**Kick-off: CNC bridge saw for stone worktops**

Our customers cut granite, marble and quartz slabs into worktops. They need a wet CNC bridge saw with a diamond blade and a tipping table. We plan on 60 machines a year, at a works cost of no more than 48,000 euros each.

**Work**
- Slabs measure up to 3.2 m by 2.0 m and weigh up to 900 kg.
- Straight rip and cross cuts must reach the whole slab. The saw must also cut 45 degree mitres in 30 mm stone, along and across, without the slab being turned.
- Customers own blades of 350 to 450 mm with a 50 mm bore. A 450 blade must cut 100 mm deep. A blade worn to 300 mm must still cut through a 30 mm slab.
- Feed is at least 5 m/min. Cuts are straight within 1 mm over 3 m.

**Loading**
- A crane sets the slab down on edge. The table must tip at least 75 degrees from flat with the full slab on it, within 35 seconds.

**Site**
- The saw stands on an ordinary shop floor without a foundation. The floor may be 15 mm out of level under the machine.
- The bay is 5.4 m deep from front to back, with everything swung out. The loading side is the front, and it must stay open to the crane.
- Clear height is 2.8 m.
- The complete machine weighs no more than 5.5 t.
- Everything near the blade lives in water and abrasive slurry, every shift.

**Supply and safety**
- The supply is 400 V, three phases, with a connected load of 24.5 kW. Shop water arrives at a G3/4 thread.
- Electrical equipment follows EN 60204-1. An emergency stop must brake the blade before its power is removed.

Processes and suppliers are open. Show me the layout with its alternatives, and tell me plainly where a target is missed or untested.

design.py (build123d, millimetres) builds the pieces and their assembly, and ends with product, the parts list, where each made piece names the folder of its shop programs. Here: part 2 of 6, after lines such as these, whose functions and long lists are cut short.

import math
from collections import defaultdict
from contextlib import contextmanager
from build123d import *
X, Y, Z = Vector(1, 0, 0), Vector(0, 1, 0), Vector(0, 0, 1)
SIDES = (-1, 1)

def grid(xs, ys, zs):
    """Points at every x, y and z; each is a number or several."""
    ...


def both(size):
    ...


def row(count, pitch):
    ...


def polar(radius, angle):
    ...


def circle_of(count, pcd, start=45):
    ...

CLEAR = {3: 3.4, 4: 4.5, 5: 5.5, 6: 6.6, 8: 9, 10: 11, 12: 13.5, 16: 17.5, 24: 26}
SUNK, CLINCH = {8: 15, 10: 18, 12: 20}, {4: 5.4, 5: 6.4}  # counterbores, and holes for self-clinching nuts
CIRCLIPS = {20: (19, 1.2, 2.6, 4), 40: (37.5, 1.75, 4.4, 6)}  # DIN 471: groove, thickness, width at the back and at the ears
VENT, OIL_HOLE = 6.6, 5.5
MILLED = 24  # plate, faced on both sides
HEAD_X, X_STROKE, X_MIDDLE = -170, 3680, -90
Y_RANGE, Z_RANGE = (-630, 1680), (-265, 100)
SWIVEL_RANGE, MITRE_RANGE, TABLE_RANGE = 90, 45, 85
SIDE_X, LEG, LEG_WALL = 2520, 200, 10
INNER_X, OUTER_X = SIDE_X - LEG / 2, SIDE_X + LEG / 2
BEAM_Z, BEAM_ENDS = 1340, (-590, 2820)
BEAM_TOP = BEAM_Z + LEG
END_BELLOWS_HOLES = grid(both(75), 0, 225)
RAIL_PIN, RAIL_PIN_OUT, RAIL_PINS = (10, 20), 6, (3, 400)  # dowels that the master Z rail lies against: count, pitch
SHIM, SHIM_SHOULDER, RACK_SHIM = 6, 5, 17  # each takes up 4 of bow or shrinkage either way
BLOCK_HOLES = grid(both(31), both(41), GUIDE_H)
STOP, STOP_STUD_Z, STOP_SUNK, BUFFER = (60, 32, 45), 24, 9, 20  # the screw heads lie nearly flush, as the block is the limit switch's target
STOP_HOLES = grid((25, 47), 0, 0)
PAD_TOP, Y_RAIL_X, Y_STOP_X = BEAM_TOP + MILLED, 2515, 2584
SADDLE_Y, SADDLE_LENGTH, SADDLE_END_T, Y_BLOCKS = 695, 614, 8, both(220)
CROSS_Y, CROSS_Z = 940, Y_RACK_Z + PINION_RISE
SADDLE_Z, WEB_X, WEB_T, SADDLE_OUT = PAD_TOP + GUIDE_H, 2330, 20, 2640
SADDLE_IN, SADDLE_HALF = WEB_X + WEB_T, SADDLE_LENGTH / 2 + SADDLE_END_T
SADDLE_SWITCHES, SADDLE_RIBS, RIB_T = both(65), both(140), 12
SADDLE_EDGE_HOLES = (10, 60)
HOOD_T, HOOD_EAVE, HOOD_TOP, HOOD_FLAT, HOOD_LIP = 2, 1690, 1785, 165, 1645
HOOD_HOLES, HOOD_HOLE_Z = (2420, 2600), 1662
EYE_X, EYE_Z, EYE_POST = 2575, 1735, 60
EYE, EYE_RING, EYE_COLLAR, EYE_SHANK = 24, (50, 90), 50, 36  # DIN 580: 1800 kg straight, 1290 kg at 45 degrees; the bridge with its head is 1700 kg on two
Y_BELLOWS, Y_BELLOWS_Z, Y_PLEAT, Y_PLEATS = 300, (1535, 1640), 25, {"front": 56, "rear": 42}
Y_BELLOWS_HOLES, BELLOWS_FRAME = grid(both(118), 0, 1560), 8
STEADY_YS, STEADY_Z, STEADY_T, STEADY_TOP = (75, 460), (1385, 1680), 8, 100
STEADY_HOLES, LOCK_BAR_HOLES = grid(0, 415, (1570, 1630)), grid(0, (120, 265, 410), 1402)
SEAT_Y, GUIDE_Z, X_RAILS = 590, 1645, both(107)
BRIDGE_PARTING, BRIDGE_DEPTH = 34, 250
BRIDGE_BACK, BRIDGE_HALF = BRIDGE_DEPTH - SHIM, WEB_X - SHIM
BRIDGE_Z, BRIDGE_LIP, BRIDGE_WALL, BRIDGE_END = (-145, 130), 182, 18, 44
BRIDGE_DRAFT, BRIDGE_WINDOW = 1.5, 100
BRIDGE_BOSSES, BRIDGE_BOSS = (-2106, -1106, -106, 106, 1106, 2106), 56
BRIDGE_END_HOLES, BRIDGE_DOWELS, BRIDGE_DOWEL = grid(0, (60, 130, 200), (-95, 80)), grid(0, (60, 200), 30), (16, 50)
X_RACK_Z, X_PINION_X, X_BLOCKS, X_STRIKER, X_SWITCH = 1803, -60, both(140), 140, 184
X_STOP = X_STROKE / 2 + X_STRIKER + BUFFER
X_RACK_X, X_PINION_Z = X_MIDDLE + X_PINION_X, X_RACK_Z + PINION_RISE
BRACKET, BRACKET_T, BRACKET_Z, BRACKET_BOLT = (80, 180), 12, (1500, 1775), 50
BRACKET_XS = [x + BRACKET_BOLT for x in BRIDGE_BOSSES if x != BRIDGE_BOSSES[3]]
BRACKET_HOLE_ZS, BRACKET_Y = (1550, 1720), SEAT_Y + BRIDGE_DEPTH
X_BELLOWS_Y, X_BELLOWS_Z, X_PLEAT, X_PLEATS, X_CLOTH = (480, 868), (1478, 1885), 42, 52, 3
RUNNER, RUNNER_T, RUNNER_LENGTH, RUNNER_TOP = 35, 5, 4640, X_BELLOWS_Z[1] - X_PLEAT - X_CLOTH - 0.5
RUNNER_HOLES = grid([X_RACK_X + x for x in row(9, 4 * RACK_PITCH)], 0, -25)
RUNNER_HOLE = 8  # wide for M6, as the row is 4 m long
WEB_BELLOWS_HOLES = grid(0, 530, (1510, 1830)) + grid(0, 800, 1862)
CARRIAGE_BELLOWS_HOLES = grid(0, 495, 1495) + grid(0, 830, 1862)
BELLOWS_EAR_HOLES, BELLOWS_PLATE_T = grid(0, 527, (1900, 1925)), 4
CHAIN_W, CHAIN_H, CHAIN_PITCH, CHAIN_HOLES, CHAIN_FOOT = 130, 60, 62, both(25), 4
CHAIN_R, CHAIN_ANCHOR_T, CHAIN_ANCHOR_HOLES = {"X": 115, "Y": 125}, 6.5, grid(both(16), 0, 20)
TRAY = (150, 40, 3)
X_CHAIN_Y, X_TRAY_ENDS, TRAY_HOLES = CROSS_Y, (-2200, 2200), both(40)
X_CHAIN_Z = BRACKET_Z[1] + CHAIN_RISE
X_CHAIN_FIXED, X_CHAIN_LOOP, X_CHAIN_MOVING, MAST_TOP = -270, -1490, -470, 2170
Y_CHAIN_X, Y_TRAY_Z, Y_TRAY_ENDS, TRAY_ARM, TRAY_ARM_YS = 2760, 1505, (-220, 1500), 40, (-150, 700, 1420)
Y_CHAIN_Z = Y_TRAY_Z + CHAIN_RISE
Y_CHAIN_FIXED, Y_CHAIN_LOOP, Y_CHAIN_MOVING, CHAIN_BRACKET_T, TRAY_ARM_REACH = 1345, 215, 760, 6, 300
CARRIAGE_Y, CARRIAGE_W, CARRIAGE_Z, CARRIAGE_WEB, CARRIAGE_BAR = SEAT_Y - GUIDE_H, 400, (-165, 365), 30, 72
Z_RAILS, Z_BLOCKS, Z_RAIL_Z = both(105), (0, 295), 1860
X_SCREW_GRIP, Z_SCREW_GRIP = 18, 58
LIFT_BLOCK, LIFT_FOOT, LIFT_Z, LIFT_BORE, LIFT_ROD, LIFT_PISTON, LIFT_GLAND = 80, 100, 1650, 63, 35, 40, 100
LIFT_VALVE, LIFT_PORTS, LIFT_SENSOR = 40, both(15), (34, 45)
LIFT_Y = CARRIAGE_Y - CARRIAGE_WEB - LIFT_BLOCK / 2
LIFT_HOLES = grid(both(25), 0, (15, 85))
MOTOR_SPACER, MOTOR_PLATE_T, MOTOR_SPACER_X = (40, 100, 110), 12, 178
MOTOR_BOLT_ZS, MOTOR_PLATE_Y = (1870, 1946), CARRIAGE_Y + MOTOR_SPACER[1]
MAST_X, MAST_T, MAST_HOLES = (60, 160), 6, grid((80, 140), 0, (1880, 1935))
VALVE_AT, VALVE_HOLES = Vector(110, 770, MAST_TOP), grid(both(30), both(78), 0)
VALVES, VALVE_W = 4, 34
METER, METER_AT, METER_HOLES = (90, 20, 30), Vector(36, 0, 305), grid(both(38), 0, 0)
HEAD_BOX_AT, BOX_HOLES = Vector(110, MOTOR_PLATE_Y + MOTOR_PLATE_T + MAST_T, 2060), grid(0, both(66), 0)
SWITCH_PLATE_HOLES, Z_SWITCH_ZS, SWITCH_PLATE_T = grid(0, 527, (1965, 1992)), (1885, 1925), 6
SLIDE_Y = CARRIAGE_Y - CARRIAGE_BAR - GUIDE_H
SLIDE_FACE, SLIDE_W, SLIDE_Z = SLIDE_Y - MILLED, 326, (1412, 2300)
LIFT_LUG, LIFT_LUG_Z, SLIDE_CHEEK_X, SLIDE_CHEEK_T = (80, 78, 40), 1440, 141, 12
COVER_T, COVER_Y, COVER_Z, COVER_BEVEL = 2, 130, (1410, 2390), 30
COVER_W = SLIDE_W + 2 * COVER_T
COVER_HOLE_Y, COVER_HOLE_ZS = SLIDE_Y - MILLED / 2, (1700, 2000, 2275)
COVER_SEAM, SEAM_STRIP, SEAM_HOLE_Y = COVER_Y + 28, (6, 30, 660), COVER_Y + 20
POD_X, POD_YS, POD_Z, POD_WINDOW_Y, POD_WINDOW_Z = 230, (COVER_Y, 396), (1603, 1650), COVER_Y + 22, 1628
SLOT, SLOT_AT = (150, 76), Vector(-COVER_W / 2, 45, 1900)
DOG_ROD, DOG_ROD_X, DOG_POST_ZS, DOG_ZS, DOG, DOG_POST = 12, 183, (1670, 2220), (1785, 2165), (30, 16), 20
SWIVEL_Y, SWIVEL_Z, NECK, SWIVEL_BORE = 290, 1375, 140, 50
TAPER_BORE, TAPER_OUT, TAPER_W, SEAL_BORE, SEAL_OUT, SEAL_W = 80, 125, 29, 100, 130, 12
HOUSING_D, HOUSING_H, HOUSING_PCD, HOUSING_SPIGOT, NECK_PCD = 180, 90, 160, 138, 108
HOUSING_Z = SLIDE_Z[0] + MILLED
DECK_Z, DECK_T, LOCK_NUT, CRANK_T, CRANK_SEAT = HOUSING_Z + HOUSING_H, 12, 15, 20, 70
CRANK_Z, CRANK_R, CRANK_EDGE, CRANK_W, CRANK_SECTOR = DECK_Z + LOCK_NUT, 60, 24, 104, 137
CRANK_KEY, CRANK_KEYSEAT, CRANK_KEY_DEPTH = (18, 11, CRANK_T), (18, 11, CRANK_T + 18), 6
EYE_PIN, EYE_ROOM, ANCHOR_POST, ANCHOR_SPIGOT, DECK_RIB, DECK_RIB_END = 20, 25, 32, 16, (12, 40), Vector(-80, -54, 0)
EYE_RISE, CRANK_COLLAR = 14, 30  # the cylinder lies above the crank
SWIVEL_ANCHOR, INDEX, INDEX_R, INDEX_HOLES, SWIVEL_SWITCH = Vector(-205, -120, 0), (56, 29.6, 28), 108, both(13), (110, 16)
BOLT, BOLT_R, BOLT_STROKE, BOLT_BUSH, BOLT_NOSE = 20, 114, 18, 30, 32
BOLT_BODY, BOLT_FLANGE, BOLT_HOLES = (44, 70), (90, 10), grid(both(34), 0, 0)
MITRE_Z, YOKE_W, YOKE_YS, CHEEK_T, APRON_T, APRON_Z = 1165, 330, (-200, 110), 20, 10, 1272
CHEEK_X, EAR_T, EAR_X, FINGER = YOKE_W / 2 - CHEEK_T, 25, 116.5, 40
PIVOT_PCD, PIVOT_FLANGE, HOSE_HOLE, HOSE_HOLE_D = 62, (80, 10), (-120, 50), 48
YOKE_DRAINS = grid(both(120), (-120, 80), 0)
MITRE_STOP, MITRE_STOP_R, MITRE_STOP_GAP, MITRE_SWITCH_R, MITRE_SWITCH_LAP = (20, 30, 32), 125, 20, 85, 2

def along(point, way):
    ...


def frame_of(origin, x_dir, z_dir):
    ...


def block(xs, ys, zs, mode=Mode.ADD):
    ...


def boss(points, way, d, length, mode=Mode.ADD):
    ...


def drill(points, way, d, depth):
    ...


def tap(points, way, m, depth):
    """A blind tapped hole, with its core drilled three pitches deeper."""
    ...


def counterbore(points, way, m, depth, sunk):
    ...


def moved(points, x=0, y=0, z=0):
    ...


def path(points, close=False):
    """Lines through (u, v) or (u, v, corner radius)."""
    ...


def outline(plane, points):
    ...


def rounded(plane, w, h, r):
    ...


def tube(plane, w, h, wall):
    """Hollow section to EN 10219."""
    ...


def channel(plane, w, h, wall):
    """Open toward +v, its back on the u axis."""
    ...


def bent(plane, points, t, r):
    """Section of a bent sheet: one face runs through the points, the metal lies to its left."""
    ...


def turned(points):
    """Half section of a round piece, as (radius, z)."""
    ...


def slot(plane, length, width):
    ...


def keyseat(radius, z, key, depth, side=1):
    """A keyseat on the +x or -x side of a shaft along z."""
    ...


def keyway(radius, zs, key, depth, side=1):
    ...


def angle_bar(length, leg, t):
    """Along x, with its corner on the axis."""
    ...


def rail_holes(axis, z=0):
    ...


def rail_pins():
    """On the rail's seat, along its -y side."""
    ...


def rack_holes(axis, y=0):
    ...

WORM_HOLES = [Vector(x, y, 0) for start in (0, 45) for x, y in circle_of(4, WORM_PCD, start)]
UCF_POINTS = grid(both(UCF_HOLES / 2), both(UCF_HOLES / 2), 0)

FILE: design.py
Y_STRIKER = Pos(Y_STOP_X - Y_RAIL_X, -STOP[0] / 2, 0) * Rot(0, 180, 0) * Rot(0, 0, 90)
Y_BLOCK_HOLES = [Vector(p.Y, y + p.X, 0) for y in Y_BLOCKS for p in BLOCK_HOLES]


def make_saddle_plate():
    """From the middle of the rail; the pinion turns in its cut-away corner."""
    inner, outer, half, notch = SADDLE_IN - Y_RAIL_X, SADDLE_OUT - Y_RAIL_X, SADDLE_LENGTH / 2, (-52, CROSS_Y - SADDLE_Y - 50)
    with BuildPart() as part:
        extrude(outline(Plane.XY, [(inner, -half), (outer, -half), (outer, half), (notch[0], half), (*notch, 10), (inner, notch[1])]), MILLED, dir=Z)
        drill(Y_BLOCK_HOLES, Z, CLEAR[10], MILLED)
        drill([(Y_STRIKER * Pos(p)).position for p in STOP_HOLES], Z, 8, MILLED)
        drill(grid(Y_STOP_X - Y_RAIL_X, SADDLE_SWITCHES, 0), Z, 12, MILLED)
        drill(grid(0, Y_BLOCKS, 0), Z, OIL_HOLE, MILLED)
        tap(grid(outer, SADDLE_EDGE_HOLES, MILLED / 2), -X, 8, 16)
    return part.part


WEB_OIL_AT = Vector(0, 863, 1700)
WEB_BOLTS, WEB_DOWELS = (moved(holes, y=SEAT_Y, z=GUIDE_Z) for holes in (BRIDGE_END_HOLES, BRIDGE_DOWELS))
WEB_BEARING_HOLES = [Vector(0, CROSS_Y + p.X, CROSS_Z + p.Y) for p in UCF_POINTS]


def make_saddle_web():
    front, rear, (low, high) = SADDLE_Y - SADDLE_HALF, SADDLE_Y + SADDLE_HALF, X_BELLOWS_Z
    slope = (HOOD_TOP - HOOD_EAVE) / (SADDLE_HALF - HOOD_FLAT)
    with BuildPart() as part:
        extrude(outline(Plane.YZ, [(front, low, 10), (rear, low, 10), (rear, HOOD_EAVE), (X_BELLOWS_Y[1], HOOD_EAVE + slope * (rear - X_BELLOWS_Y[1]), 5), (X_BELLOWS_Y[1], high, 5),
                                   (X_BELLOWS_Y[0], high, 5), (X_BELLOWS_Y[0], HOOD_EAVE + slope * (X_BELLOWS_Y[0] - front), 5), (front, HOOD_EAVE)]), WEB_T, dir=X)
        drill(WEB_BOLTS, X, CLEAR[16], WEB_T)
        drill(WEB_DOWELS, X, BRIDGE_DOWEL[0], WEB_T)
        drill([(0, CROSS_Y, CROSS_Z)], X, 90, WEB_T)  # the pinion passes through
        drill(WEB_BEARING_HOLES, X, 12, WEB_T)
        drill(WEB_BELLOWS_HOLES, X, CLEAR[6], WEB_T)
        drill(STEADY_HOLES, X, 10, WEB_T)
        drill([WEB_OIL_AT], X, CLEAR[16], WEB_T)
    return part.part


def make_saddle_rib():
    with BuildPart() as part:
        extrude(outline(Plane.XZ, [(0, 0), (240, 0), (240, 15), (20, 130), (0, 130)]), RIB_T / 2, both=True)
    return part.part


def make_saddle_end():
    """From the middle of the side beam; its legs carry the bellows."""
    inner, outer, leg, low, high = SADDLE_IN - SIDE_X, Y_BELLOWS / 2, LEG / 2 + 8, Y_BELLOWS_Z[0], HOOD_EAVE - 6
    with BuildPart() as part:
        extrude(outline(Plane.XZ, [(inner, low), (-leg, low), (-leg, SADDLE_Z, 5), (leg, SADDLE_Z, 5), (leg, low), (outer, low), (outer, Y_BELLOWS_Z[1]),
                                   (SADDLE_OUT - SIDE_X - 4, Y_BELLOWS_Z[1], 4), (SADDLE_OUT - SIDE_X - 4, high), (inner, high)]), SADDLE_END_T / 2, both=True)
        drill(moved(Y_BELLOWS_HOLES, y=-SADDLE_END_T / 2), Y, CLEAR[6], SADDLE_END_T)
        drill(grid([x - SIDE_X for x in HOOD_HOLES], -SADDLE_END_T / 2, HOOD_HOLE_Z), Y, 6, SADDLE_END_T)
    return part.part


def make_eye_post():
    """The eye's collar seats on it under the hood, which is taken off for lifting."""
    height = EYE_Z - SADDLE_Z - MILLED
    with BuildPart() as part:
        boss([(0, 0, 0)], Z, EYE_POST, height)
        tap([(0, 0, height)], -Z, EYE, EYE_SHANK + 6)
    return part.part


def make_eye_bolt():
    inner, outer = (d / 2 for d in EYE_RING)
    with BuildPart() as part:
        revolve(turned([(0, 18), (17, 18), (EYE_COLLAR / 2, 8), (EYE_COLLAR / 2, 0), (EYE / 2, 0), (EYE / 2, -EYE_SHANK), (0, -EYE_SHANK)]))
        with Locations(along((0, 0, outer + 1), Y)):
            Torus((outer + inner) / 2, (outer - inner) / 2)
    return part.part


def hood_line(low):
    half = SADDLE_HALF + HOOD_T
    return [(half, low), (half, HOOD_EAVE), (HOOD_FLAT, HOOD_TOP), (-HOOD_FLAT, HOOD_TOP), (-half, HOOD_EAVE), (-half, low)]


BRIDGE_BOX_AT = Vector(2420, 0, HOOD_TOP)


def make_hood():
    with BuildPart() as part:
        extrude(bent(Plane.YZ.offset(SADDLE_IN), hood_line(HOOD_LIP), HOOD_T, 2 * HOOD_T), SADDLE_OUT - HOOD_T - SADDLE_IN, dir=X)
        for s in SIDES:
            drill(grid(HOOD_HOLES, s * SADDLE_HALF, HOOD_HOLE_Z), Y * s, CLEAR[6], HOOD_T)
        extrude(slot(Plane((EYE_X, 0, HOOD_TOP)), EYE_RING[1] + 4, (EYE_RING[1] - EYE_RING[0]) / 2 + 4), -HOOD_T, mode=Mode.SUBTRACT)
        drill([BRIDGE_BOX_AT + p for p in BOX_HOLES], -Z, CLINCH[4], HOOD_T)
        drill([BRIDGE_BOX_AT], -Z, 14, HOOD_T)  # for the leads of the switches
    return part.part


def make_hood_side():
    line = hood_line(HOOD_LIP)
    with BuildPart() as part:
        extrude(outline(Plane.YZ, [line[0], *[(*p, 3 * HOOD_T) for p in line[1:-1]], line[-1]]), HOOD_T, dir=X)
    return part.part


def make_steady_plate():
    """The bracket before the left saddle, from the inner face of its web."""
    with BuildPart() as part:
        extrude(bent(Plane.XZ.offset(-STEADY_YS[0]), [(STEADY_TOP, STEADY_Z[1]), (0, STEADY_Z[1]), (0, STEADY_Z[0])], STEADY_T, 12), STEADY_YS[1] - STEADY_YS[0], dir=Y)
        drill(STEADY_HOLES + LOCK_BAR_HOLES, X, CLEAR[10], STEADY_T)
    return part.part


STEADY_TONGUE = INNER_X - WEB_X - 6


def make_steady_cheek(tongue):
    low, high = STEADY_Z
    back = [(0, Y_BELLOWS_Z[0] - 5), (-tongue, Y_BELLOWS_Z[0] - 5), (-tongue, low)] if tongue else [(0, low)]
    with BuildPart() as part:
        extrude(outline(Plane.XZ, [(STEADY_T + 4, low), (STEADY_TOP, high - 12), (STEADY_TOP, high), (0, high, 20), *back]), STEADY_T, dir=Y)
    return part.part


def make_lock_bar():
    """It clears the side beam by 10; for transport a wedge is driven between them."""
    with BuildPart() as part:
        block((-80, 0), (STEADY_YS[0] + 10, STEADY_YS[1]), (LOCK_BAR_HOLES[0].Z - 15, LOCK_BAR_HOLES[0].Z + 15))
        tap(LOCK_BAR_HOLES, -X, 10, 20)
    return part.part


def pleats(section, start, end, count, depth):
    """Folded cloth between two planes; section gives its outline at a place and an inset."""
    add(Solid.make_loft([section(start + (end - start) * k / (2 * count), depth * (1 - k % 2)).outer_wire() for k in range(2 * count + 1)], ruled=True))


Y_BELLOWS_LENGTH = {"front": SADDLE_Y - SADDLE_HALF - BEAM_ENDS[0], "rear": BEAM_ENDS[1] - SADDLE_Y - SADDLE_HALF}


def arch(y, inset, band=3):
    half, (low, high) = Y_BELLOWS / 2, Y_BELLOWS_Z
    a, b, top = half - inset, half - inset - band, high - inset - min(band, Y_PLEAT + 3)
    return outline(Plane.XZ.offset(-y), [(-a, low), (-a, high - inset), (a, high - inset), (a, low), (b, low), (b, top), (-b, top), (-b, low)])


def make_y_bellows(end):
    """From the end plate toward +y, with its frame at the saddle."""
    length = Y_BELLOWS_LENGTH[end]
    with BuildPart() as part:
        pleats(arch, BELLOWS_FRAME, length - BELLOWS_FRAME, Y_PLEATS[end], Y_PLEAT)
        extrude(arch(length, 0, 42), BELLOWS_FRAME, dir=-Y)
        drill(moved(Y_BELLOWS_HOLES, y=length), -Y, 6, BELLOWS_FRAME)
    return part.part


def make_y_bellows_frame():
    with BuildPart() as part:
        extrude(arch(0, 0, 42), BELLOWS_FRAME, dir=Y)
        block(both(Y_BELLOWS / 2), (0, BELLOWS_FRAME), (BEAM_TOP + 5, Y_BELLOWS_Z[1]))
        drill(moved(END_BELLOWS_HOLES, z=BEAM_Z), Y, 8, BELLOWS_FRAME)
    return part.part


# Bridge: from the middle of its rail seats

def bridge_cells():
    """Ends of each cell between the cross walls, and the places of the windows in its back."""
    walls = [(-BRIDGE_HALF, 2 * BRIDGE_END), *((x, BRIDGE_BOSS) for x in BRIDGE_BOSSES), (BRIDGE_HALF, 2 * BRIDGE_END)]
    ends = [(a + wa / 2, b - wb / 2) for (a, wa), (b, wb) in zip(walls, walls[1:])]
    return [(a, b, [(a + b) / 2 + x for x in row(2 if b - a > 500 else 1, 500)]) for a, b in ends]


def make_bridge_core(a, b, windows, rear):
    """One cell, with its windows carried on to rear."""
    (low, high), back = BRIDGE_Z, BRIDGE_BACK - BRIDGE_WALL
    lean = (back - BRIDGE_PARTING) * math.tan(math.radians(BRIDGE_DRAFT))
    with BuildPart() as core:
        extrude(outline(Plane.YZ.offset(a), [(BRIDGE_PARTING, low + BRIDGE_WALL), (back, low + BRIDGE_WALL + lean), (back, high - BRIDGE_WALL - lean), (BRIDGE_PARTING, high - BRIDGE_WALL)]), b - a, dir=X)
        fillet(core.edges(), 12)
        for x in windows:
            extrude(slot(Plane((x, back, (low + high) / 2), x_dir=X, z_dir=Y), BRIDGE_WINDOW, BRIDGE_WINDOW), rear - back, taper=2)
    return core.part


def x_stops():
    return [Pos(X_MIDDLE + s * X_STOP, 0, 0) * Rot(90, 0, 0) * Rot(0, 0, 90 - s * 90) for s in SIDES]


X_RAIL_PLACES = [frame_of((X_MIDDLE, 0, z), X, -Y) for z in X_RAILS]


def make_bridge_body():
    """The outside of the casting, parted behind the front wall."""
    (low, high), lean = BRIDGE_Z, math.tan(math.radians(BRIDGE_DRAFT))
    front, back = (BRIDGE_PARTING - SHIM) * lean, (BRIDGE_BACK - BRIDGE_PARTING) * lean
    with BuildPart() as part:
        extrude(outline(Plane.YZ, [(SHIM, low + front, 3), (BRIDGE_PARTING, low), (BRIDGE_BACK, low + back, 5), (BRIDGE_BACK, high - back, 5), (BRIDGE_PARTING, high, 5),
                                   (BRIDGE_PARTING, BRIDGE_LIP), (SHIM, BRIDGE_LIP - front, 3)]), BRIDGE_HALF, both=True)
    return part.part


def make_bridge():
    """A closed box of cored cells, for the cut twists it from far below."""
    cores = [make_bridge_core(*cell, BRIDGE_DEPTH) for cell in bridge_cells()]
    with BuildPart() as part:
        add(make_bridge_body())
        add(cores, mode=Mode.SUBTRACT)
        rails = [(at * Pos(p)).position for at in X_RAIL_PLACES for p in rail_holes("X")]
        rack = moved(rack_holes("X"), x=X_RACK_X, z=X_RACK_Z - GUIDE_Z)
        tap(moved(rails + rack + [(at * Pos(p)).position for at in x_stops() for p in STOP_HOLES], y=SHIM), Y, 8, 22)
        tap(moved(RUNNER_HOLES, y=BRIDGE_PARTING, z=RUNNER_TOP - GUIDE_Z), -Y, 6, 13)
        tap(grid([x - BRACKET_BOLT for x in BRACKET_XS], BRIDGE_BACK, [z - GUIDE_Z for z in BRACKET_HOLE_ZS]), -Y, 12, 28)
        for s in SIDES:
            tap(moved(BRIDGE_END_HOLES, x=s * BRIDGE_HALF), -X * s, 16, 34)
            drill(moved(BRIDGE_DOWELS, x=s * BRIDGE_HALF), -X * s, BRIDGE_DOWEL[0], BRIDGE_DOWEL[1] - WEB_T - SHIM + 8)
    return part.part


def make_end_shim():
    """Poured once the saddles, on their dowels, stand square and to the gauge of the Y rails."""
    (low, high), edge = BRIDGE_Z, 12
    with BuildPart() as part:
        block(both(SHIM / 2), (SHIM + edge, BRIDGE_BACK - edge), (low + edge, high - edge))
        drill(moved(BRIDGE_END_HOLES, x=-SHIM / 2), X, CLEAR[16], SHIM)
        drill(moved(BRIDGE_DOWELS, x=-SHIM / 2), X, BRIDGE_DOWEL[0], SHIM)
    return part.part


def make_bracket_shim():
    with BuildPart() as part:
        block((-BRACKET[0], 0), (BRACKET_Y - SHIM, BRACKET_Y), (BRACKET_Z[0] + 15, BRACKET_Z[1] - 15))
        drill(grid(-BRACKET_BOLT, BRACKET_Y, BRACKET_HOLE_ZS), -Y, CLEAR[12], SHIM)
    return part.part


def make_front_runner():
    """Behind the bridge's lip, from its upper edge. The X bellows slide on the two runners, clear of the rack"""
    with BuildPart() as part:
        block(both(RUNNER_LENGTH / 2), (0, RUNNER_T), (-RUNNER, 0))
        drill(RUNNER_HOLES, Y, RUNNER_HOLE, RUNNER_T)
    return part.part


def make_rear_runner():
    """On the front wall of the tray. The bellows' stiffeners hook under its flange; their hooks are left out"""
    with BuildPart() as part:
        angle_bar(RUNNER_LENGTH, RUNNER, RUNNER_T)
    return part.part


BRACKET_WORM_HOLES = [Vector(0, CROSS_Y + p.X, CROSS_Z + p.Y) for p in WORM_HOLES[:4]]
OILER_HOLES, OILER_H = grid(0, [CROSS_Y + y for y in both(50)], 1680), 85


def make_bridge_bracket():
    """An angle behind the bridge: it carries the tray, and the worm box or a bearing on its +x face"""
    (foot, leg), t, y = BRACKET, BRACKET_T, BRACKET_Y
    with BuildPart() as part:
        extrude(outline(Plane.XY.offset(BRACKET_Z[0]), [(0, y), (0, y + leg), (-t, y + leg), (-t, y + t), (-foot, y + t), (-foot, y)]), BRACKET_Z[1] - BRACKET_Z[0], dir=Z)
        drill(grid(-BRACKET_BOLT, y, BRACKET_HOLE_ZS), Y, CLEAR[12], t)
        drill([(0, CROSS_Y, CROSS_Z)], -X, 55, t)
        drill(BRACKET_WORM_HOLES, -X, CLEAR[8], t)
        drill(WEB_BEARING_HOLES, -X, 12, t)
        drill(OILER_HOLES, -X, 6, t)
        tap(grid(-t / 2, [X_CHAIN_Y + v for v in TRAY_HOLES], BRACKET_Z[1]), -Z, 5, 12)
    return part.part


X_TRAY_HOLES = grid([x - BRACKET_T / 2 for x in BRACKET_XS], TRAY_HOLES, 0)


def make_x_tray():
    with BuildPart() as part:
        extrude(channel(Plane.YZ.offset(X_TRAY_ENDS[0]), *TRAY), X_TRAY_ENDS[1] - X_TRAY_ENDS[0], dir=X)
        drill(X_TRAY_HOLES, Z, CLEAR[5], TRAY[2])
        for s in SIDES:
            drill(moved(CHAIN_ANCHOR_HOLES, X_CHAIN_FIXED, s * TRAY[0] / 2), -Y * s, CLEAR[5], TRAY[2])
    return part.part


def make_y_tray():
    with BuildPart() as part:
        extrude(channel(Plane.XZ.offset(-Y_TRAY_ENDS[0]), *TRAY), Y_TRAY_ENDS[1] - Y_TRAY_ENDS[0], dir=Y)
        for s in SIDES:
            drill([(s * TRAY[0] / 2, Y_CHAIN_FIXED + p.X, p.Z) for p in CHAIN_ANCHOR_HOLES], -X * s, CLEAR[5], TRAY[2])
    return part.part


def make_tray_arm():
    with BuildPart() as part:
        extrude(tube(Plane.YZ, TRAY_ARM, TRAY_ARM, 3), TRAY_ARM_REACH)
    return part.part


Y_CHAIN_TOP = Y_CHAIN_Z + 2 * CHAIN_R["Y"]
CHAIN_LINES = {
    "X": [(X_CHAIN_FIXED, X_CHAIN_Z), (X_CHAIN_LOOP, X_CHAIN_Z, CHAIN_R["X"]), (X_CHAIN_LOOP, X_CHAIN_Z + 210, CHAIN_R["X"]), (-690, MAST_TOP + CHAIN_H / 2, 1200), (X_CHAIN_MOVING, MAST_TOP + CHAIN_H / 2)],
    "Y": [(Y_CHAIN_FIXED, Y_CHAIN_Z), (Y_CHAIN_LOOP, Y_CHAIN_Z, CHAIN_R["Y"]), (Y_CHAIN_LOOP, Y_CHAIN_TOP, CHAIN_R["Y"]), (Y_CHAIN_MOVING, Y_CHAIN_TOP)],
}


def make_chain(axis):
    """Links in the xz plane, inner and outer in turn."""
    line = path(CHAIN_LINES[axis])
    count = round(line.length / CHAIN_PITCH) // 2 * 2 + 1
    pins = [line.position_at(k / count) for k in range(count + 1)]
    links = [Location((a + b) / 2, (0, 0, math.degrees(math.atan2(b.Y - a.Y, b.X - a.X)))) for a, b in zip(pins, pins[1:])]
    half, chord = CHAIN_W / 2, line.length / count
    with BuildPart() as part:
        for first, height, inset in ((0, CHAIN_H, 0), (1, CHAIN_H - 4, 5)):
            for y in (half - inset, 6 + inset - half):
                with BuildSketch(Plane.XZ.offset(-y)):
                    with Locations(*links[first::2]):
                        SlotCenterToCenter(chord, height)
                extrude(amount=6, dir=-Y)
        with BuildSketch(Plane.XZ):
            with Locations(*links[1:-1]), Locations(*grid(0, both(CHAIN_H / 2 - 5), 0)):
                Rectangle(14, 4)
        extrude(amount=half - 5.5, both=True)
        x, z = CHAIN_LINES[axis][-1]
        block((x - 46, x - 16), both(half - 3), (z - CHAIN_H / 2, z - CHAIN_H / 2 + CHAIN_FOOT))
        drill(grid(x - CHAIN_PITCH / 2, CHAIN_HOLES, z), -Z, CLEAR[6], CHAIN_H / 2)
        drill([(p.X, -half, p.Y) for p in pins], Y, 16, CHAIN_W)
    return part.part


def make_chain_anchor():
    """One cheek of a chain's fixed end, from the foot of the tray's wall."""
    with BuildPart() as part:
        extrude(outline(Plane.XZ.offset(-TRAY[2]), [(-45, TRAY[2]), (45, TRAY[2]), (45, CHAIN_H, 20), (-45, CHAIN_H, 20)]), CHAIN_ANCHOR_T, dir=Y)
        drill(moved(CHAIN_ANCHOR_HOLES, y=TRAY[2]), Y, 5, CHAIN_ANCHOR_T)
    return part.part


def make_chain_bracket():
    top = Y_CHAIN_TOP - CHAIN_H / 2
    with BuildPart() as part:
        extrude(bent(Plane.XZ.offset(-SADDLE_Y + 15), [(Y_CHAIN_X + 70, top), (SADDLE_OUT, top), (SADDLE_OUT, SADDLE_Z)], CHAIN_BRACKET_T, 8), 100, dir=Y)
        drill(grid(SADDLE_OUT, [SADDLE_Y + y for y in SADDLE_EDGE_HOLES], SADDLE_Z + MILLED / 2), X, CLEAR[8], CHAIN_BRACKET_T)
        drill(grid([Y_CHAIN_X + x for x in CHAIN_HOLES], Y_CHAIN_MOVING - CHAIN_PITCH / 2, top), -Z, 6, CHAIN_BRACKET_T)
    return part.part


def x_bellows_section(x, inset, band=X_CLOTH):
    (front, rear), (low, high) = X_BELLOWS_Y, X_BELLOWS_Z
    a, b, c, d = front + inset, front + inset + band, high - inset, high - inset - min(band, X_PLEAT + X_CLOTH)
    return outline(Plane.YZ.offset(x), [(a, low), (b, low), (b, d), (rear, d), (rear, c), (a, c)])


def bellows_ear(t):
    """The frame at the carriage, which reaches up to two screws."""
    extrude(x_bellows_section(0, 0, 60), t, dir=X)
    block((0, t), (512, 540), (X_BELLOWS_Z[1], BELLOWS_EAR_HOLES[-1].Z + 12))
    drill(BELLOWS_EAR_HOLES, X, CLEAR[6], t)


def x_bellows_ends(side):
    return HEAD_X + side * (CARRIAGE_W / 2 + BELLOWS_PLATE_T), side * WEB_X


def make_x_bellows(side):
    start, end = x_bellows_ends(side)
    with BuildPart() as part:
        pleats(x_bellows_section, start + side * BELLOWS_FRAME, end - side * BELLOWS_FRAME, X_PLEATS, X_PLEAT)
        extrude(x_bellows_section(end, 0, 60), BELLOWS_FRAME, dir=-X * side)
        drill(moved(WEB_BELLOWS_HOLES, x=end), -X * side, 6, BELLOWS_FRAME)
    return part.part


def make_x_bellows_frame():
    with BuildPart() as part:
        bellows_ear(BELLOWS_FRAME)
        drill(CARRIAGE_BELLOWS_HOLES, X, 6, BELLOWS_FRAME)
    return part.part


def make_bellows_plate():
    with BuildPart() as part:
        bellows_ear(BELLOWS_PLATE_T)
        drill(CARRIAGE_BELLOWS_HOLES, X, CLEAR[6], BELLOWS_PLATE_T)
    return part.part


def make_junction_box():
    with BuildPart() as part:
        extrude(rounded(Plane.XY, 90, 116, 8), 70)
        extrude(rounded(Plane.XY.offset(58), 94, 120, 10), 4)
        extrude(rounded(Plane.XY, 24, 146, 6), 4)
        drill(BOX_HOLES, Z, CLEAR[4], 4)
    return part.part


def make_oiler():
    """Timed guide oiler with its tank, from the face of a bridge bracket"""
    foot = OILER_HOLES[0].Z
    with BuildPart() as part:
        block((0, 4), (CROSS_Y - 60, CROSS_Y + 60), (foot - 10, foot + OILER_H))
        block((4, 100), (CROSS_Y - 55, CROSS_Y + 55), (foot + 60, foot + OILER_H))
        extrude(rounded(Plane((54, CROSS_Y, foot + 14)), 88, 104, 12), 46)
        drill(OILER_HOLES, X, CLEAR[6], 4)
    return part.part


def make_oil_meter():
    """Shares the oil between the carriage's eight blocks and its pinion"""
    w, t, h = METER
    with BuildPart() as part:
        block(both(w / 2), (0, t), both(h / 2))
        drill(METER_HOLES, Y, CLEAR[5], t)
    return part.part


# Carriage: from the middle of its four X blocks

X_BLOCK_HOLES = [Vector(x + p.X, 0, z + p.Y) for x in X_BLOCKS for z in X_RAILS for p in BLOCK_HOLES]
Z_BLOCK_HOLES = [Vector(x + p.Y, 0, z + p.X) for x in Z_RAILS for z in Z_BLOCKS for p in BLOCK_HOLES]
CARRIAGE_LIFT_HOLES = moved(LIFT_HOLES, z=LIFT_Z - GUIDE_Z)
MOTOR_BOLTS = grid(both(MOTOR_SPACER_X), 0, [z - GUIDE_Z for z in MOTOR_BOLT_ZS])
X_STRIKERS = [Pos(s * X_STRIKER, 0, 0) * Rot(-90, 0, 0) * Rot(0, 0, 90 + s * 90) for s in SIDES]
CARRIAGE_BAR_W, CARRIAGE_BAR_Z = 104, (-86, 352)
CARRIAGE_SEAT = (LIFT_BLOCK + 4, LIFT_FOOT + 4), LIFT_Z + LIFT_FOOT / 2 - GUIDE_Z


def make_carriage_casting(stock=0):
    """Two bars carry the Z blocks, and the lift cylinder lies between them. stock lies on the back, the sides, the bars and the cylinder's seat."""
    (low, high), (start, end) = CARRIAGE_Z, CARRIAGE_BAR_Z
    with BuildPart() as part:
        if stock:
            extrude(rounded(Plane((0, -CARRIAGE_WEB, (low + high) / 2), x_dir=X, z_dir=Y), CARRIAGE_W + 2 * stock - 1, high - low, 2), CARRIAGE_WEB + stock, taper=1.1)
            extrude(rounded(Plane((0, -CARRIAGE_WEB, CARRIAGE_SEAT[1]), x_dir=X, z_dir=-Y), *CARRIAGE_SEAT[0], 6), stock, taper=20)
        else:
            block(both(CARRIAGE_W / 2), (-CARRIAGE_WEB, 0), (low, high))
        for x in Z_RAILS:
            extrude(rounded(Plane((x, -CARRIAGE_WEB, (start + end) / 2), x_dir=X, z_dir=-Y), CARRIAGE_BAR_W, end - start, 11), CARRIAGE_BAR - CARRIAGE_WEB + stock, taper=2)
        front = part.faces().filter_by(Plane.XZ).sort_by(SortBy.AREA)[-2]
        fillet([edge for wire in front.inner_wires() for edge in wire.edges()], 3)
    return part.part


def make_carriage():
    """All screws of its X blocks lie clear of the Z blocks, so that it comes off forward once the slide is out."""
    with BuildPart() as part:
        add(make_carriage_casting())
        counterbore(moved(X_BLOCK_HOLES, y=-CARRIAGE_BAR), Y, 10, CARRIAGE_BAR, CARRIAGE_BAR - X_SCREW_GRIP)
        counterbore(Z_BLOCK_HOLES, -Y, 10, CARRIAGE_BAR, CARRIAGE_BAR - Z_SCREW_GRIP)
        counterbore(CARRIAGE_LIFT_HOLES, -Y, 12, CARRIAGE_WEB, 14)
        drill(MOTOR_BOLTS, -Y, CLEAR[12], CARRIAGE_WEB)
        drill(grid(both(X_SWITCH), 0, 0), -Y, 12, CARRIAGE_WEB)
        tap([(at * Pos(p)).position for at in X_STRIKERS for p in STOP_HOLES], -Y, 8, 18)
        tap(moved(METER_HOLES, *METER_AT), -Y, 5, 13)
        for s in SIDES:
            tap(moved(BELLOWS_EAR_HOLES, s * CARRIAGE_W / 2, -CARRIAGE_Y, -GUIDE_Z), -X * s, 6, 13)
        tap(moved(SWITCH_PLATE_HOLES, CARRIAGE_W / 2, -CARRIAGE_Y, -GUIDE_Z), -X, 6, 13)
    return part.part


X_WORM_HOLES = [Vector(X_PINION_X + p.X, 0, X_PINION_Z + p.Y) for p in WORM_HOLES[4:]]


def make_motor_plate():
    with BuildPart() as part:
        extrude(rounded(Plane((0, 0, 1875), x_dir=X, z_dir=-Y), CARRIAGE_W - 2, 180, 10), MOTOR_PLATE_T, dir=Y)
        drill([(X_PINION_X, 0, X_PINION_Z)], Y, 55, MOTOR_PLATE_T)
        drill(X_WORM_HOLES, Y, CLEAR[8], MOTOR_PLATE_T)
        drill(MAST_HOLES, Y, 10, MOTOR_PLATE_T)
    return part.part


def make_motor_spacer():
    w, length, h = MOTOR_SPACER
    with BuildPart() as part:
        block(both(w / 2), (0, length), both(h / 2))
        tap(grid(0, 0, [z - sum(MOTOR_BOLT_ZS) / 2 for z in MOTOR_BOLT_ZS]), Y, 12, 26)
    return part.part


def head_box_place():
    return Location(Plane(HEAD_BOX_AT, x_dir=X, z_dir=Y))


def make_mast():
    """Carries the moving end of the X chain, the head's valves and its junction box."""
    y, (left, right) = MOTOR_PLATE_Y + MOTOR_PLATE_T, MAST_X
    end, near, far = X_CHAIN_MOVING - HEAD_X - CHAIN_PITCH, X_CHAIN_Y - CHAIN_W / 2, X_CHAIN_Y + CHAIN_W / 2
    with BuildPart() as part:
        extrude(bent(Plane.YZ.offset(left), [(far, MAST_TOP), (y, MAST_TOP), (y, MAST_HOLES[0].Z - 20)], MAST_T, 8), right - left, dir=X)
        extrude(outline(Plane.XY.offset(MAST_TOP), [(left, near - 30), (left, far), (end, far, 8), (end, near, 8), (left - 30, near)]), MAST_T, dir=-Z)
        drill(moved(MAST_HOLES, y=y), Y, CLEAR[10], MAST_T)
        drill([(head_box_place() * Pos(p)).position for p in BOX_HOLES], -Y, 4, MAST_T)
        drill([VALVE_AT + p for p in VALVE_HOLES], -Z, 6, MAST_T)
        drill(grid(end + CHAIN_PITCH / 2, [X_CHAIN_Y + v for v in CHAIN_HOLES], MAST_TOP), -Z, 6, MAST_T)
    return part.part


VALVE_HALF = VALVES * VALVE_W / 2


def make_valve_block():
    """NG3 valves: a proportional one for the lift, and one each for swivel, mitre and index bolt, the first two with lock and flow valves.
    Reducing valves give the lift's down stroke 20 bar, the swivel's piston side 60, and the mitre 50"""
    with BuildPart() as part:
        block(both(40), both(VALVE_HALF + 22), (0, 10))
        block(both(40), both(VALVE_HALF), (10, 60))
        for y in row(VALVES, VALVE_W):
            block(both(30), (y - 16, y + 16), (60, 125))
            boss([(-60, y, 105)], X, 30, 120)
        drill(VALVE_HOLES, Z, CLEAR[6], 10)
    return part.part


LIFT_STROKE, LIFT_PIPE = Z_RANGE[1] - Z_RANGE[0], Vector(32, 32, 0)
LIFT_LENGTH = LIFT_GLAND + LIFT_PISTON + LIFT_STROKE + 30


def make_lift_barrel():
    """Its fixing holes lie in the gland, under the bore. The load-holding valve is flanged on its cap and piped to the rod's side in steel,
    so that no hose carries the head; above it stands the head of the position transducer in the rod."""
    with BuildPart() as part:
        block(both(LIFT_BLOCK / 2), both(LIFT_BLOCK / 2), (0, LIFT_FOOT))
        boss([LIFT_PIPE], Z, 12, LIFT_LENGTH)
        boss([(0, 0, 0)], Z, 73, LIFT_LENGTH)
        block(both(LIFT_BLOCK / 2), both(LIFT_BLOCK / 2), (LIFT_LENGTH, LIFT_LENGTH + LIFT_VALVE))
        boss([(0, 0, LIFT_LENGTH + LIFT_VALVE)], Z, *LIFT_SENSOR)
        drill(grid(LIFT_PORTS, LIFT_BLOCK / 2, LIFT_LENGTH + LIFT_VALVE / 2), -Y, 6, 12)
        drill([(0, 0, 0)], Z, LIFT_ROD + 0.1, LIFT_GLAND)
        drill([(0, 0, LIFT_GLAND)], Z, LIFT_BORE, LIFT_PISTON + LIFT_STROKE)
        drill(moved(LIFT_HOLES, y=LIFT_BLOCK / 2), -Y, 12, 17)
    return part.part

def make_lift_rod():
    """From the shoulder that stands on the slide's lug."""
    piston, r = LIFT_Z + LIFT_GLAND - Z_RANGE[0] - LIFT_LUG_Z - LIFT_LUG[2], (LIFT_BORE - 0.1) / 2
    with BuildPart() as part:
        revolve(turned([(0, -66), (12, -66), (12, 0), (LIFT_ROD / 2, 0), (LIFT_ROD / 2, piston), (r, piston), (r, piston + LIFT_PISTON), (0, piston + LIFT_PISTON)]))
    return part.part


DOG_ROD_Y = COVER_HOLE_Y


def make_switch_plate():
    low, high = Z_SWITCH_ZS[0] - 18, SWITCH_PLATE_HOLES[-1].Z + 13
    step = SWITCH_PLATE_HOLES[0].Z - 15
    with BuildPart() as part:
        extrude(outline(Plane.YZ, [(DOG_ROD_Y - 18, low, 5), (DOG_ROD_Y + 25, low, 5), (DOG_ROD_Y + 60, step, 10), (CARRIAGE_Y, step, 5), (CARRIAGE_Y, high, 5), (DOG_ROD_Y - 18, high, 5)]), SWITCH_PLATE_T, dir=X)
        drill(SWITCH_PLATE_HOLES, X, CLEAR[6], SWITCH_PLATE_T)
        drill(grid(0, DOG_ROD_Y, Z_SWITCH_ZS), X, 12, SWITCH_PLATE_T)
    return part.part


# Slide, swivel and head cover: from the floor under the swivel axis

SLIDE_BACK, SLIDE_FRONT = SLIDE_Y - SWIVEL_Y, SLIDE_FACE - SWIVEL_Y
COVER_HOLES = grid(0, COVER_HOLE_Y - SWIVEL_Y, COVER_HOLE_ZS)
SEAM_HOLES = grid(0, SEAM_HOLE_Y - SWIVEL_Y, COVER_HOLE_ZS)
DOG_POSTS = grid(0, COVER_HOLE_Y - SWIVEL_Y, DOG_POST_ZS)
Z_RAIL_PLACES = [frame_of((x, SLIDE_BACK, Z_RAIL_Z), Z, Y) for x in Z_RAILS]


def make_slide_plate():
    with BuildPart() as part:
        block(both(SLIDE_W / 2), (SLIDE_FRONT, SLIDE_BACK), SLIDE_Z)
        drill([(at * Pos(p)).position for at in Z_RAIL_PLACES for p in rail_holes("Z")], -Y, 8, MILLED)
        drill([(Z_RAIL_PLACES[1] * Pos(p)).position for p in rail_pins()], -Y, RAIL_PIN[0], RAIL_PIN[1] - RAIL_PIN_OUT + 5)
        for s in SIDES:
            tap(moved(COVER_HOLES, x=s * SLIDE_W / 2), -X * s, 6, 14)
        tap(moved(DOG_POSTS, x=SLIDE_W / 2), -X, 8, 16)
    return part.part


def make_lift_lug():
    w, length, h = LIFT_LUG
    with BuildPart() as part:
        block(both(w / 2), (0, length), (0, h))
        drill([(0, LIFT_Y - SLIDE_Y, 0)], Z, 25, h)
    return part.part


HOUSING_HOLES = [Vector(x, y, 0) for x, y in circle_of(6, HOUSING_PCD, 0)]


def make_swivel_shelf():
    half = SLIDE_W / 2 - 3
    with BuildPart() as part:
        extrude(outline(Plane.XY, [(half, SLIDE_FRONT), (-half, SLIDE_FRONT), (-half, -20, 20), (-70, -100, 20), (70, -100, 20), (half, -20, 20)]), MILLED, dir=Z)
        drill([(0, 0, 0)], Z, HOUSING_SPIGOT, MILLED)
        counterbore(HOUSING_HOLES, Z, 10, MILLED, 11)
    return part.part


def make_slide_cheek():
    with BuildPart() as part:
        extrude(outline(Plane.YZ, [(0, 0), (0, 320), (-15, 320), (-110, 15), (-110, 0)]), SLIDE_CHEEK_T / 2, both=True)
    return part.part


def make_swivel_housing():
    """Its spigot centres it in the shelf, and holds the seal in line with the bearings."""
    r, seat, waist, seal, spigot, top = HOUSING_D / 2, TAPER_OUT / 2, 56, SEAL_OUT / 2, (HOUSING_SPIGOT - 0.06) / 2, HOUSING_H
    with BuildPart() as part:
        revolve(turned([(waist, TAPER_W), (seat, TAPER_W), (seat, SEAL_W - MILLED + 1), (seat + 0.5, SEAL_W - MILLED), (seal, SEAL_W - MILLED), (seal, 1.5 - MILLED), (seal + 0.5, -MILLED),
                        (spigot - 1, -MILLED), (spigot, 1 - MILLED), (spigot, 0), (r - 1, 0), (r, 1), (r, top - 1), (r - 1, top), (seat + 1, top), (seat, top - 1), (seat, top - TAPER_W), (waist, top - TAPER_W)]))
        tap(HOUSING_HOLES, Z, 10, 20)
        tap(moved(HOUSING_HOLES, z=top), -Z, 10, 21)
    return part.part


def make_taper_cone():
    """With its rollers; its back face is at z = 0."""
    with BuildPart() as part:
        revolve(turned([(TAPER_BORE / 2, 0), (50, 0), (59, 3), (59, 7), (53.5, TAPER_W - 2), (46, TAPER_W), (TAPER_BORE / 2, TAPER_W)]))
    return part.part


def make_taper_cup():
    with BuildPart() as part:
        revolve(turned([(59.04, 7), (TAPER_OUT / 2, 7), (TAPER_OUT / 2, TAPER_W), (53.54, TAPER_W), (53.54, TAPER_W - 2)]))
    return part.part


def make_shaft_seal():
    with BuildPart() as part:
        revolve(turned([(SEAL_BORE / 2, 8), (53, 0), (SEAL_OUT / 2, 0), (SEAL_OUT / 2, SEAL_W), (SEAL_OUT / 2 - 2.5, SEAL_W), (SEAL_OUT / 2 - 2.5, 3), (55, 3), (52, 10), (SEAL_BORE / 2, 10)]))
    return part.part


NECK_HOLES = [Vector(x, y, 0) for x, y in circle_of(6, NECK_PCD, 30)]
NECK_H, PILOT, PILOT_H = 32, 80, 6
SHAFT_SHOULDER, SHAFT_THREAD = HOUSING_Z - SWIVEL_Z, (DECK_Z - SWIVEL_Z - 2, CRANK_Z - SWIVEL_Z)
SHAFT_TOP = SHAFT_THREAD[1] + CRANK_T + 1


def make_swivel_shaft():
    """Hollow for the head's cables and hoses; its thread is M80 x 2."""
    bore, seat, pilot, crank = SWIVEL_BORE / 2, TAPER_BORE / 2, (PILOT - 0.04) / 2, (CRANK_SEAT - 0.06) / 2
    start, end = SHAFT_THREAD
    with BuildPart() as part:
        revolve(turned([(bore, -PILOT_H), (pilot - 1, -PILOT_H), (pilot, 1 - PILOT_H), (pilot, 0), (NECK / 2 - 1, 0), (NECK / 2, 1), (NECK / 2, NECK_H - 1), (NECK / 2 - 1, NECK_H),
                        (SEAL_BORE / 2, NECK_H), (SEAL_BORE / 2, SHAFT_SHOULDER - 2), (SEAL_BORE / 2 - 1, SHAFT_SHOULDER), (seat, SHAFT_SHOULDER), (seat, start - 4), (seat - 1.5, start - 4),
                        (seat - 1.5, start), (seat, start), (seat, end - 1.5), (seat - 1.5, end), (crank, end), (crank, SHAFT_TOP - 1), (crank - 1, SHAFT_TOP), (bore, SHAFT_TOP)]))
        tap(NECK_HOLES, Z, 12, 21)
        for side in SIDES:
            keyseat(CRANK_SEAT / 2, end + CRANK_T / 2, CRANK_KEYSEAT, CRANK_KEY_DEPTH, side)
    return part.part


def make_lock_nut():
    with BuildPart() as part:
        revolve(turned([(TAPER_BORE / 2, 0), (47, 0), (52.5, 4), (52.5, LOCK_NUT), (TAPER_BORE / 2, LOCK_NUT)]))
        with PolarLocations(52.5, 4):
            Box(7, 8, 2 * LOCK_NUT, mode=Mode.SUBTRACT)
    return part.part


INDEX_PLACES = [Pos(x, CRANK_EDGE + INDEX[1] / 2, 0) for x in both(INDEX_R)]
SWIVEL_SWITCHES = grid(both(SWIVEL_SWITCH[0]), SWIVEL_SWITCH[1], 0)  # these tell the end; the bolt's own switch tells that the head is locked there
BOLT_AT, BOLT_BUSHES = Vector(0, -BOLT_R, 0), [Vector(*polar(BOLT_R, -90 - turn)) for turn in (0, SWIVEL_RANGE)]


def make_swivel_deck():
    a, half, front = SWIVEL_ANCHOR, INDEX_R + INDEX[0] / 2, -BOLT_R - BOLT_BODY[0] / 2 - 1
    with BuildPart() as part:
        extrude(outline(Plane.XY, [(a.X - 18, front, 18), (55, front, 15), (half, -20, 15), (half, 60, 5), (60, 97, 15), (-60, 97, 15), (-half, 60, 5), (-half, -30, 20), (a.X - 18, a.Y + 22, 14)]), DECK_T, dir=Z)
        drill([(0, 0, 0)], Z, 112, DECK_T)
        with Locations(*moved(HOUSING_HOLES, z=DECK_T)):
            CounterSinkHole(CLEAR[10] / 2, 11.25, counter_sink_angle=90)
        drill([a], Z, ANCHOR_SPIGOT + 0.2, DECK_T)
        drill(SWIVEL_SWITCHES + [(at * Pos(x, 0, 0)).position for at in INDEX_PLACES for x in INDEX_HOLES], Z, 12, DECK_T)
        drill([BOLT_AT], Z, BOLT_NOSE, DECK_T)
        drill(moved(BOLT_HOLES, *BOLT_AT), Z, 8, DECK_T)
    return part.part


BOLT_PISTON = 1 - BOLT_BODY[1] / 2


def make_index_body():
    """From the underside of the deck. Oil draws the bolt; its spring is left out"""
    (w, length), (flange, t) = BOLT_BODY, BOLT_FLANGE
    with BuildPart() as part:
        extrude(rounded(Plane.XY, w, w, 4), -length)
        extrude(rounded(Plane.XY, flange, w, 8), -t)
        boss([(0, 0, 0)], Z, BOLT_NOSE - 0.04, DECK_T)
        drill([(0, 0, DECK_T)], -Z, BOLT, DECK_T - BOLT_PISTON)
        drill([(0, 0, BOLT_PISTON)], -Z, 28, 10 + BOLT_STROKE)
        drill(BOLT_HOLES, -Z, CLEAR[8], t)
    return part.part


def make_index_bolt():
    r, tip = (BOLT - 0.04) / 2, DECK_T + 1 + BOLT_STROKE
    with BuildPart() as part:
        revolve(turned([(0, BOLT_PISTON - 10), (13.95, BOLT_PISTON - 10), (13.95, BOLT_PISTON), (r, BOLT_PISTON), (r, tip - 4), (r - 1, tip), (0, tip)]))
    return part.part


def make_index_bush():
    with BuildPart() as part:
        revolve(turned([(BOLT / 2 + 1, 0), (BOLT_BUSH / 2, 0), (BOLT_BUSH / 2, CRANK_T - 1.5), (BOLT_BUSH / 2 - 0.5, CRANK_T), (BOLT / 2, CRANK_T), (BOLT / 2, 1.5)]))
    return part.part


def make_deck_rib():
    """Under the arm of the deck, from the anchor post."""
    t, depth = DECK_RIB
    with BuildPart() as part:
        block((-10, round((DECK_RIB_END - SWIVEL_ANCHOR).length)), both(t / 2), (-depth, 0))
    return part.part


def make_index_block():
    """Bar of 30, ground on both sides. It is set against the crank while the index bolt is home."""
    length, width, height = INDEX
    with BuildPart() as part:
        block(both(length / 2), both(width / 2), (0, height))
        drill(grid(INDEX_HOLES, 0, 0), Z, CLEAR[12], height)
    return part.part


def make_crank():
    """The cylinder pulls its short end. The edges of its sector meet the index blocks, and the sector covers the index bolt all the way between them."""
    edge, hub = CRANK_EDGE, CRANK_W / 2
    reach = math.sqrt(CRANK_SECTOR ** 2 - edge ** 2)
    with BuildPart() as part:
        with BuildSketch():
            add(outline(Plane.XY, [(edge, -2 * reach), (edge, -54, 10), (hub, -36, 25), (hub, 30, 25), (16, CRANK_R + 20, 14), (-16, CRANK_R + 20, 14), (-hub, edge, 10), (-2 * reach, edge), (-2 * reach, -2 * reach)]))
            Circle(CRANK_SECTOR, mode=Mode.INTERSECT)
        extrude(amount=CRANK_T)
        drill([(0, 0, 0)], Z, CRANK_SEAT, CRANK_T)
        for side in SIDES:
            keyway(CRANK_SEAT / 2, (0, CRANK_T), CRANK_KEY, CRANK_KEY_DEPTH, side)
        drill([(0, CRANK_R, 0)], Z, EYE_PIN, CRANK_T)
        drill(BOLT_BUSHES, Z, BOLT_BUSH, CRANK_T)
        drill([(0, 0, CRANK_T / 2)], X, 8, hub)
    return part.part


EYE_PIN_R, ANCHOR_RISE = (EYE_PIN - 0.04) / 2, LOCK_NUT + CRANK_T + EYE_RISE - DECK_T


def eye_pin_end():
    """Half section of a pin's end, with the groove for its circlip; the cylinder's eye lies on z = 0."""
    r, groove, width = EYE_PIN_R, CIRCLIPS[EYE_PIN][0] / 2, CIRCLIPS[EYE_PIN][1] + 0.1
    return [(r, EYE_ROOM), (groove, EYE_ROOM), (groove, EYE_ROOM + width), (r, EYE_ROOM + width), (r, EYE_ROOM + 3.5), (r - 1, EYE_ROOM + 4.5), (0, EYE_ROOM + 4.5)]


def make_anchor_post():
    r, spigot, tip = ANCHOR_POST / 2, ANCHOR_SPIGOT / 2, 2 - DECK_T - ANCHOR_RISE
    with BuildPart() as part:
        revolve(turned([(0, tip), (spigot - 0.5, tip), (spigot, tip + 0.5), (spigot, -ANCHOR_RISE), (r, -ANCHOR_RISE), (r, -0.5), (r - 0.5, 0), (EYE_PIN_R, 0), *eye_pin_end()]))
    return part.part


def make_crank_pin():
    """Welded from below, in its chamfer."""
    r, collar, foot = EYE_PIN_R, CRANK_COLLAR / 2, -EYE_RISE - CRANK_T
    with BuildPart() as part:
        revolve(turned([(0, foot), (r - 4, foot), (r, foot + 4), (r, -EYE_RISE), (collar, -EYE_RISE), (collar, -0.5), (collar - 0.5, 0), (r, 0), *eye_pin_end()]))
    return part.part


def make_head_cover():
    """The front and the right side. It comes off forward, and leaves the left side with the cables and the dog rod in place"""
    half, front, seam, window, (low, high) = COVER_W / 2, COVER_Y - SWIVEL_Y, COVER_SEAM - SWIVEL_Y, POD_WINDOW_Y - SWIVEL_Y, COVER_Z
    top = high - COVER_BEVEL
    with BuildPart() as part:
        extrude(bent(Plane.XY.offset(low), [(-half, seam), (-half, front), (half, front), (half, SLIDE_BACK)], COVER_T, 8), high - COVER_T - low, dir=Z)
        extrude(outline(Plane.YZ, [(front - 1, top), (front + 10, top), (front + 10 + COVER_BEVEL, high), (front - 1, high)]), half, both=True, mode=Mode.SUBTRACT)
        extrude(outline(Plane.YZ, [(window, low), (0, low), (0, POD_WINDOW_Z, 15), (window, POD_WINDOW_Z, 5)]), half, both=True, mode=Mode.SUBTRACT)
        drill(moved(COVER_HOLES, x=half), -X, CLEAR[6], COVER_T)
        drill(moved(SEAM_HOLES, x=-half), X, CLEAR[5], COVER_T)
        for z in DOG_POST_ZS:
            extrude(slot(Plane((half, SLIDE_BACK, z), x_dir=Y, z_dir=-X), MILLED + DOG_POST + 2, DOG_POST + 2), COVER_T, mode=Mode.SUBTRACT)
    return part.part


def make_cover_side():
    """The head's cables and hoses go in by its slot"""
    front, seam, (low, high) = COVER_Y - SWIVEL_Y, COVER_SEAM - SWIVEL_Y, COVER_Z
    bevel = [(front + 10 + COVER_BEVEL - COVER_T, high - COVER_T), (seam, high - COVER_BEVEL + seam - front - 10)]
    with BuildPart() as part:
        extrude(outline(Plane.YZ, [(0, low), (SLIDE_BACK, low), (SLIDE_BACK, high - COVER_T), *bevel, (seam, POD_WINDOW_Z), (0, POD_WINDOW_Z, 15)]), COVER_T, dir=X)
        drill(COVER_HOLES, X, CLEAR[6], COVER_T)
        extrude(slot(Plane((0, SLOT_AT.Y, SLOT_AT.Z), x_dir=Z, z_dir=X), *SLOT), COVER_T, dir=X, mode=Mode.SUBTRACT)
    return part.part


def make_seam_strip():
    """Behind the seam between the cover and its left side"""
    t, width, length = SEAM_STRIP
    front, middle = SEAM_HOLES[0].Y - 8, (COVER_HOLE_ZS[0] + COVER_HOLE_ZS[-1]) / 2
    with BuildPart() as part:
        block((0, t), (front, front + width), [middle + z for z in both(length / 2)])
        drill(SEAM_HOLES, X, 5, t)
    return part.part


def make_grommet(length, width, t, depth=0):
    """For a hole or slot in a wall t thick, from its outer face; with a depth, its sleeve goes on through a second wall."""
    with BuildPart() as part:
        for z, height, over in ((0, 3, 10), (-max(t, depth), max(t, depth), 0), (-t - 2, 2, 1.6)):
            extrude(slot(Plane.XY.offset(z), length + over, width + over), height)
        extrude(slot(Plane.XY.offset(3), length - 8, width - 8), -max(t, depth) - 5, mode=Mode.SUBTRACT)
    return part.part


def make_cover_top():
    front, high = COVER_Y - SWIVEL_Y, COVER_Z[1]
    top = high - COVER_BEVEL
    with BuildPart() as part:
        extrude(bent(Plane.YZ, [(SLIDE_BACK, high), (front + 7 + COVER_BEVEL, high), (front + 7, top)], COVER_T, COVER_T), SLIDE_W / 2, both=True)
    return part.part


def make_cover_brow():
    """Closes the step between the front of the cover and its bevelled top."""
    front, half = COVER_Y - SWIVEL_Y, COVER_W / 2
    with BuildPart() as part:
        extrude(outline(Plane.XY.offset(COVER_Z[1] - COVER_BEVEL - COVER_T - 1.5), [(COVER_T - half, front + 10), (COVER_T - half, front + COVER_T, 8), (half - COVER_T, front + COVER_T, 8), (half - COVER_T, front + 10)]), COVER_T, dir=Z)
    return part.part


POD_REACH, POD_HALF = POD_X - COVER_W / 2, (POD_YS[1] - POD_YS[0]) / 2
POD_SLOPE = math.degrees(math.atan2(POD_Z[1] - POD_Z[0], POD_REACH - 6))


def make_pod():
    """The bulge at each side of the cover's foot, from the cover's side."""
    with BuildPart() as part:
        extrude(bent(Plane.XY.offset(COVER_Z[0]), [(0, -POD_HALF), (POD_REACH, -POD_HALF), (POD_REACH, POD_HALF), (0, POD_HALF)], COVER_T, 4), POD_Z[1] - COVER_Z[0], dir=Z)
        extrude(outline(Plane.XZ, [(0, POD_Z[1]), (POD_REACH - 6, POD_Z[0]), (POD_REACH, POD_Z[0]), (POD_REACH, POD_Z[1])]), POD_HALF, both=True, mode=Mode.SUBTRACT)
    return part.part


def make_pod_lid():
    with BuildPart() as part:
        block((0, round(math.hypot(POD_Z[1] - POD_Z[0], POD_REACH - 6))), both(POD_HALF), (0, COVER_T))
    return part.part


def make_cover_skirt():
    """One face across the cover's foot and both pods."""
    half = [(POD_X, COVER_Z[0]), (POD_X, POD_Z[0], 5), (COVER_W / 2 + 3, POD_Z[1] + COVER_T, 5)]
    with BuildPart() as part:
        extrude(outline(Plane.XZ, half + [(-x, *rest) for x, *rest in half[::-1]]), COVER_T, dir=-Y)
    return part.part


DOG_POST_REACH = DOG_ROD_X - SLIDE_W / 2


def make_dog_post():
    r, end = DOG_POST / 2, DOG_POST_REACH + 16
    with BuildPart() as part:
        revolve(turned([(0, -14), (3, -14), (4, -13), (4, -2.5), (3, -2.5), (3, 0), (r, 0), (r, end - 1), (r - 1, end), (0, end)]))
        drill([(-r, 0, DOG_POST_REACH)], X, DOG_ROD + 0.2, DOG_POST)
        drill([(0, 0, end)], -Z, 6, 16)
    return part.part


def make_dog_rod():
    with BuildPart() as part:
        boss([(0, 0, -20)], Z, DOG_ROD, DOG_POST_ZS[1] - DOG_POST_ZS[0] + 40)
    return part.part


def make_dog():
    r, h, bore = DOG[0] / 2, DOG[1] / 2, DOG_ROD / 2 + 0.1
    with BuildPart() as part:
        revolve(turned([(bore, -h), (r - 1, -h), (r, 1 - h), (r, h - 1), (r - 1, h), (bore, h)]))
        drill([(0, 0, 0)], -Y, 6, r)
    return part.part


def make_knob(m, length):
    with BuildPart() as part:
        revolve(turned([(0, -length), (m / 2, -length), (m / 2, 0), (m, 0), (m, m), (2 * m, 1.3 * m), (2 * m, 2.4 * m, 0.4 * m), (0, 2.4 * m)]))
        with PolarLocations(2.3 * m, 6):
            Cylinder(0.6 * m, 6 * m, mode=Mode.SUBTRACT)
    return part.part


# Yoke and cradle: from the mitre axis

def make_yoke_plate():
    front, rear = YOKE_YS
    with BuildPart() as part:
        block(both(YOKE_W / 2), (front, rear), (0, MILLED))
        drill([(0, 0, 0)], Z, PILOT, MILLED)
        counterbore(NECK_HOLES, Z, 12, MILLED, 12)
        drill(YOKE_DRAINS, Z, CLEAR[8], MILLED)
    return part.part


PIVOT_HOLES = [Vector(0, y, z) for y, z in circle_of(4, PIVOT_PCD)]
# Each switch lies under the leading edge of the finger, which covers it only in the last degree and a half
MITRE_SWITCHES = [Vector(0, s * (FINGER / 2 - MITRE_SWITCH_LAP), MITRE_SWITCH_R).rotate(Axis.X, turn) for turn, s in ((0, 1), (MITRE_RANGE, -1))]
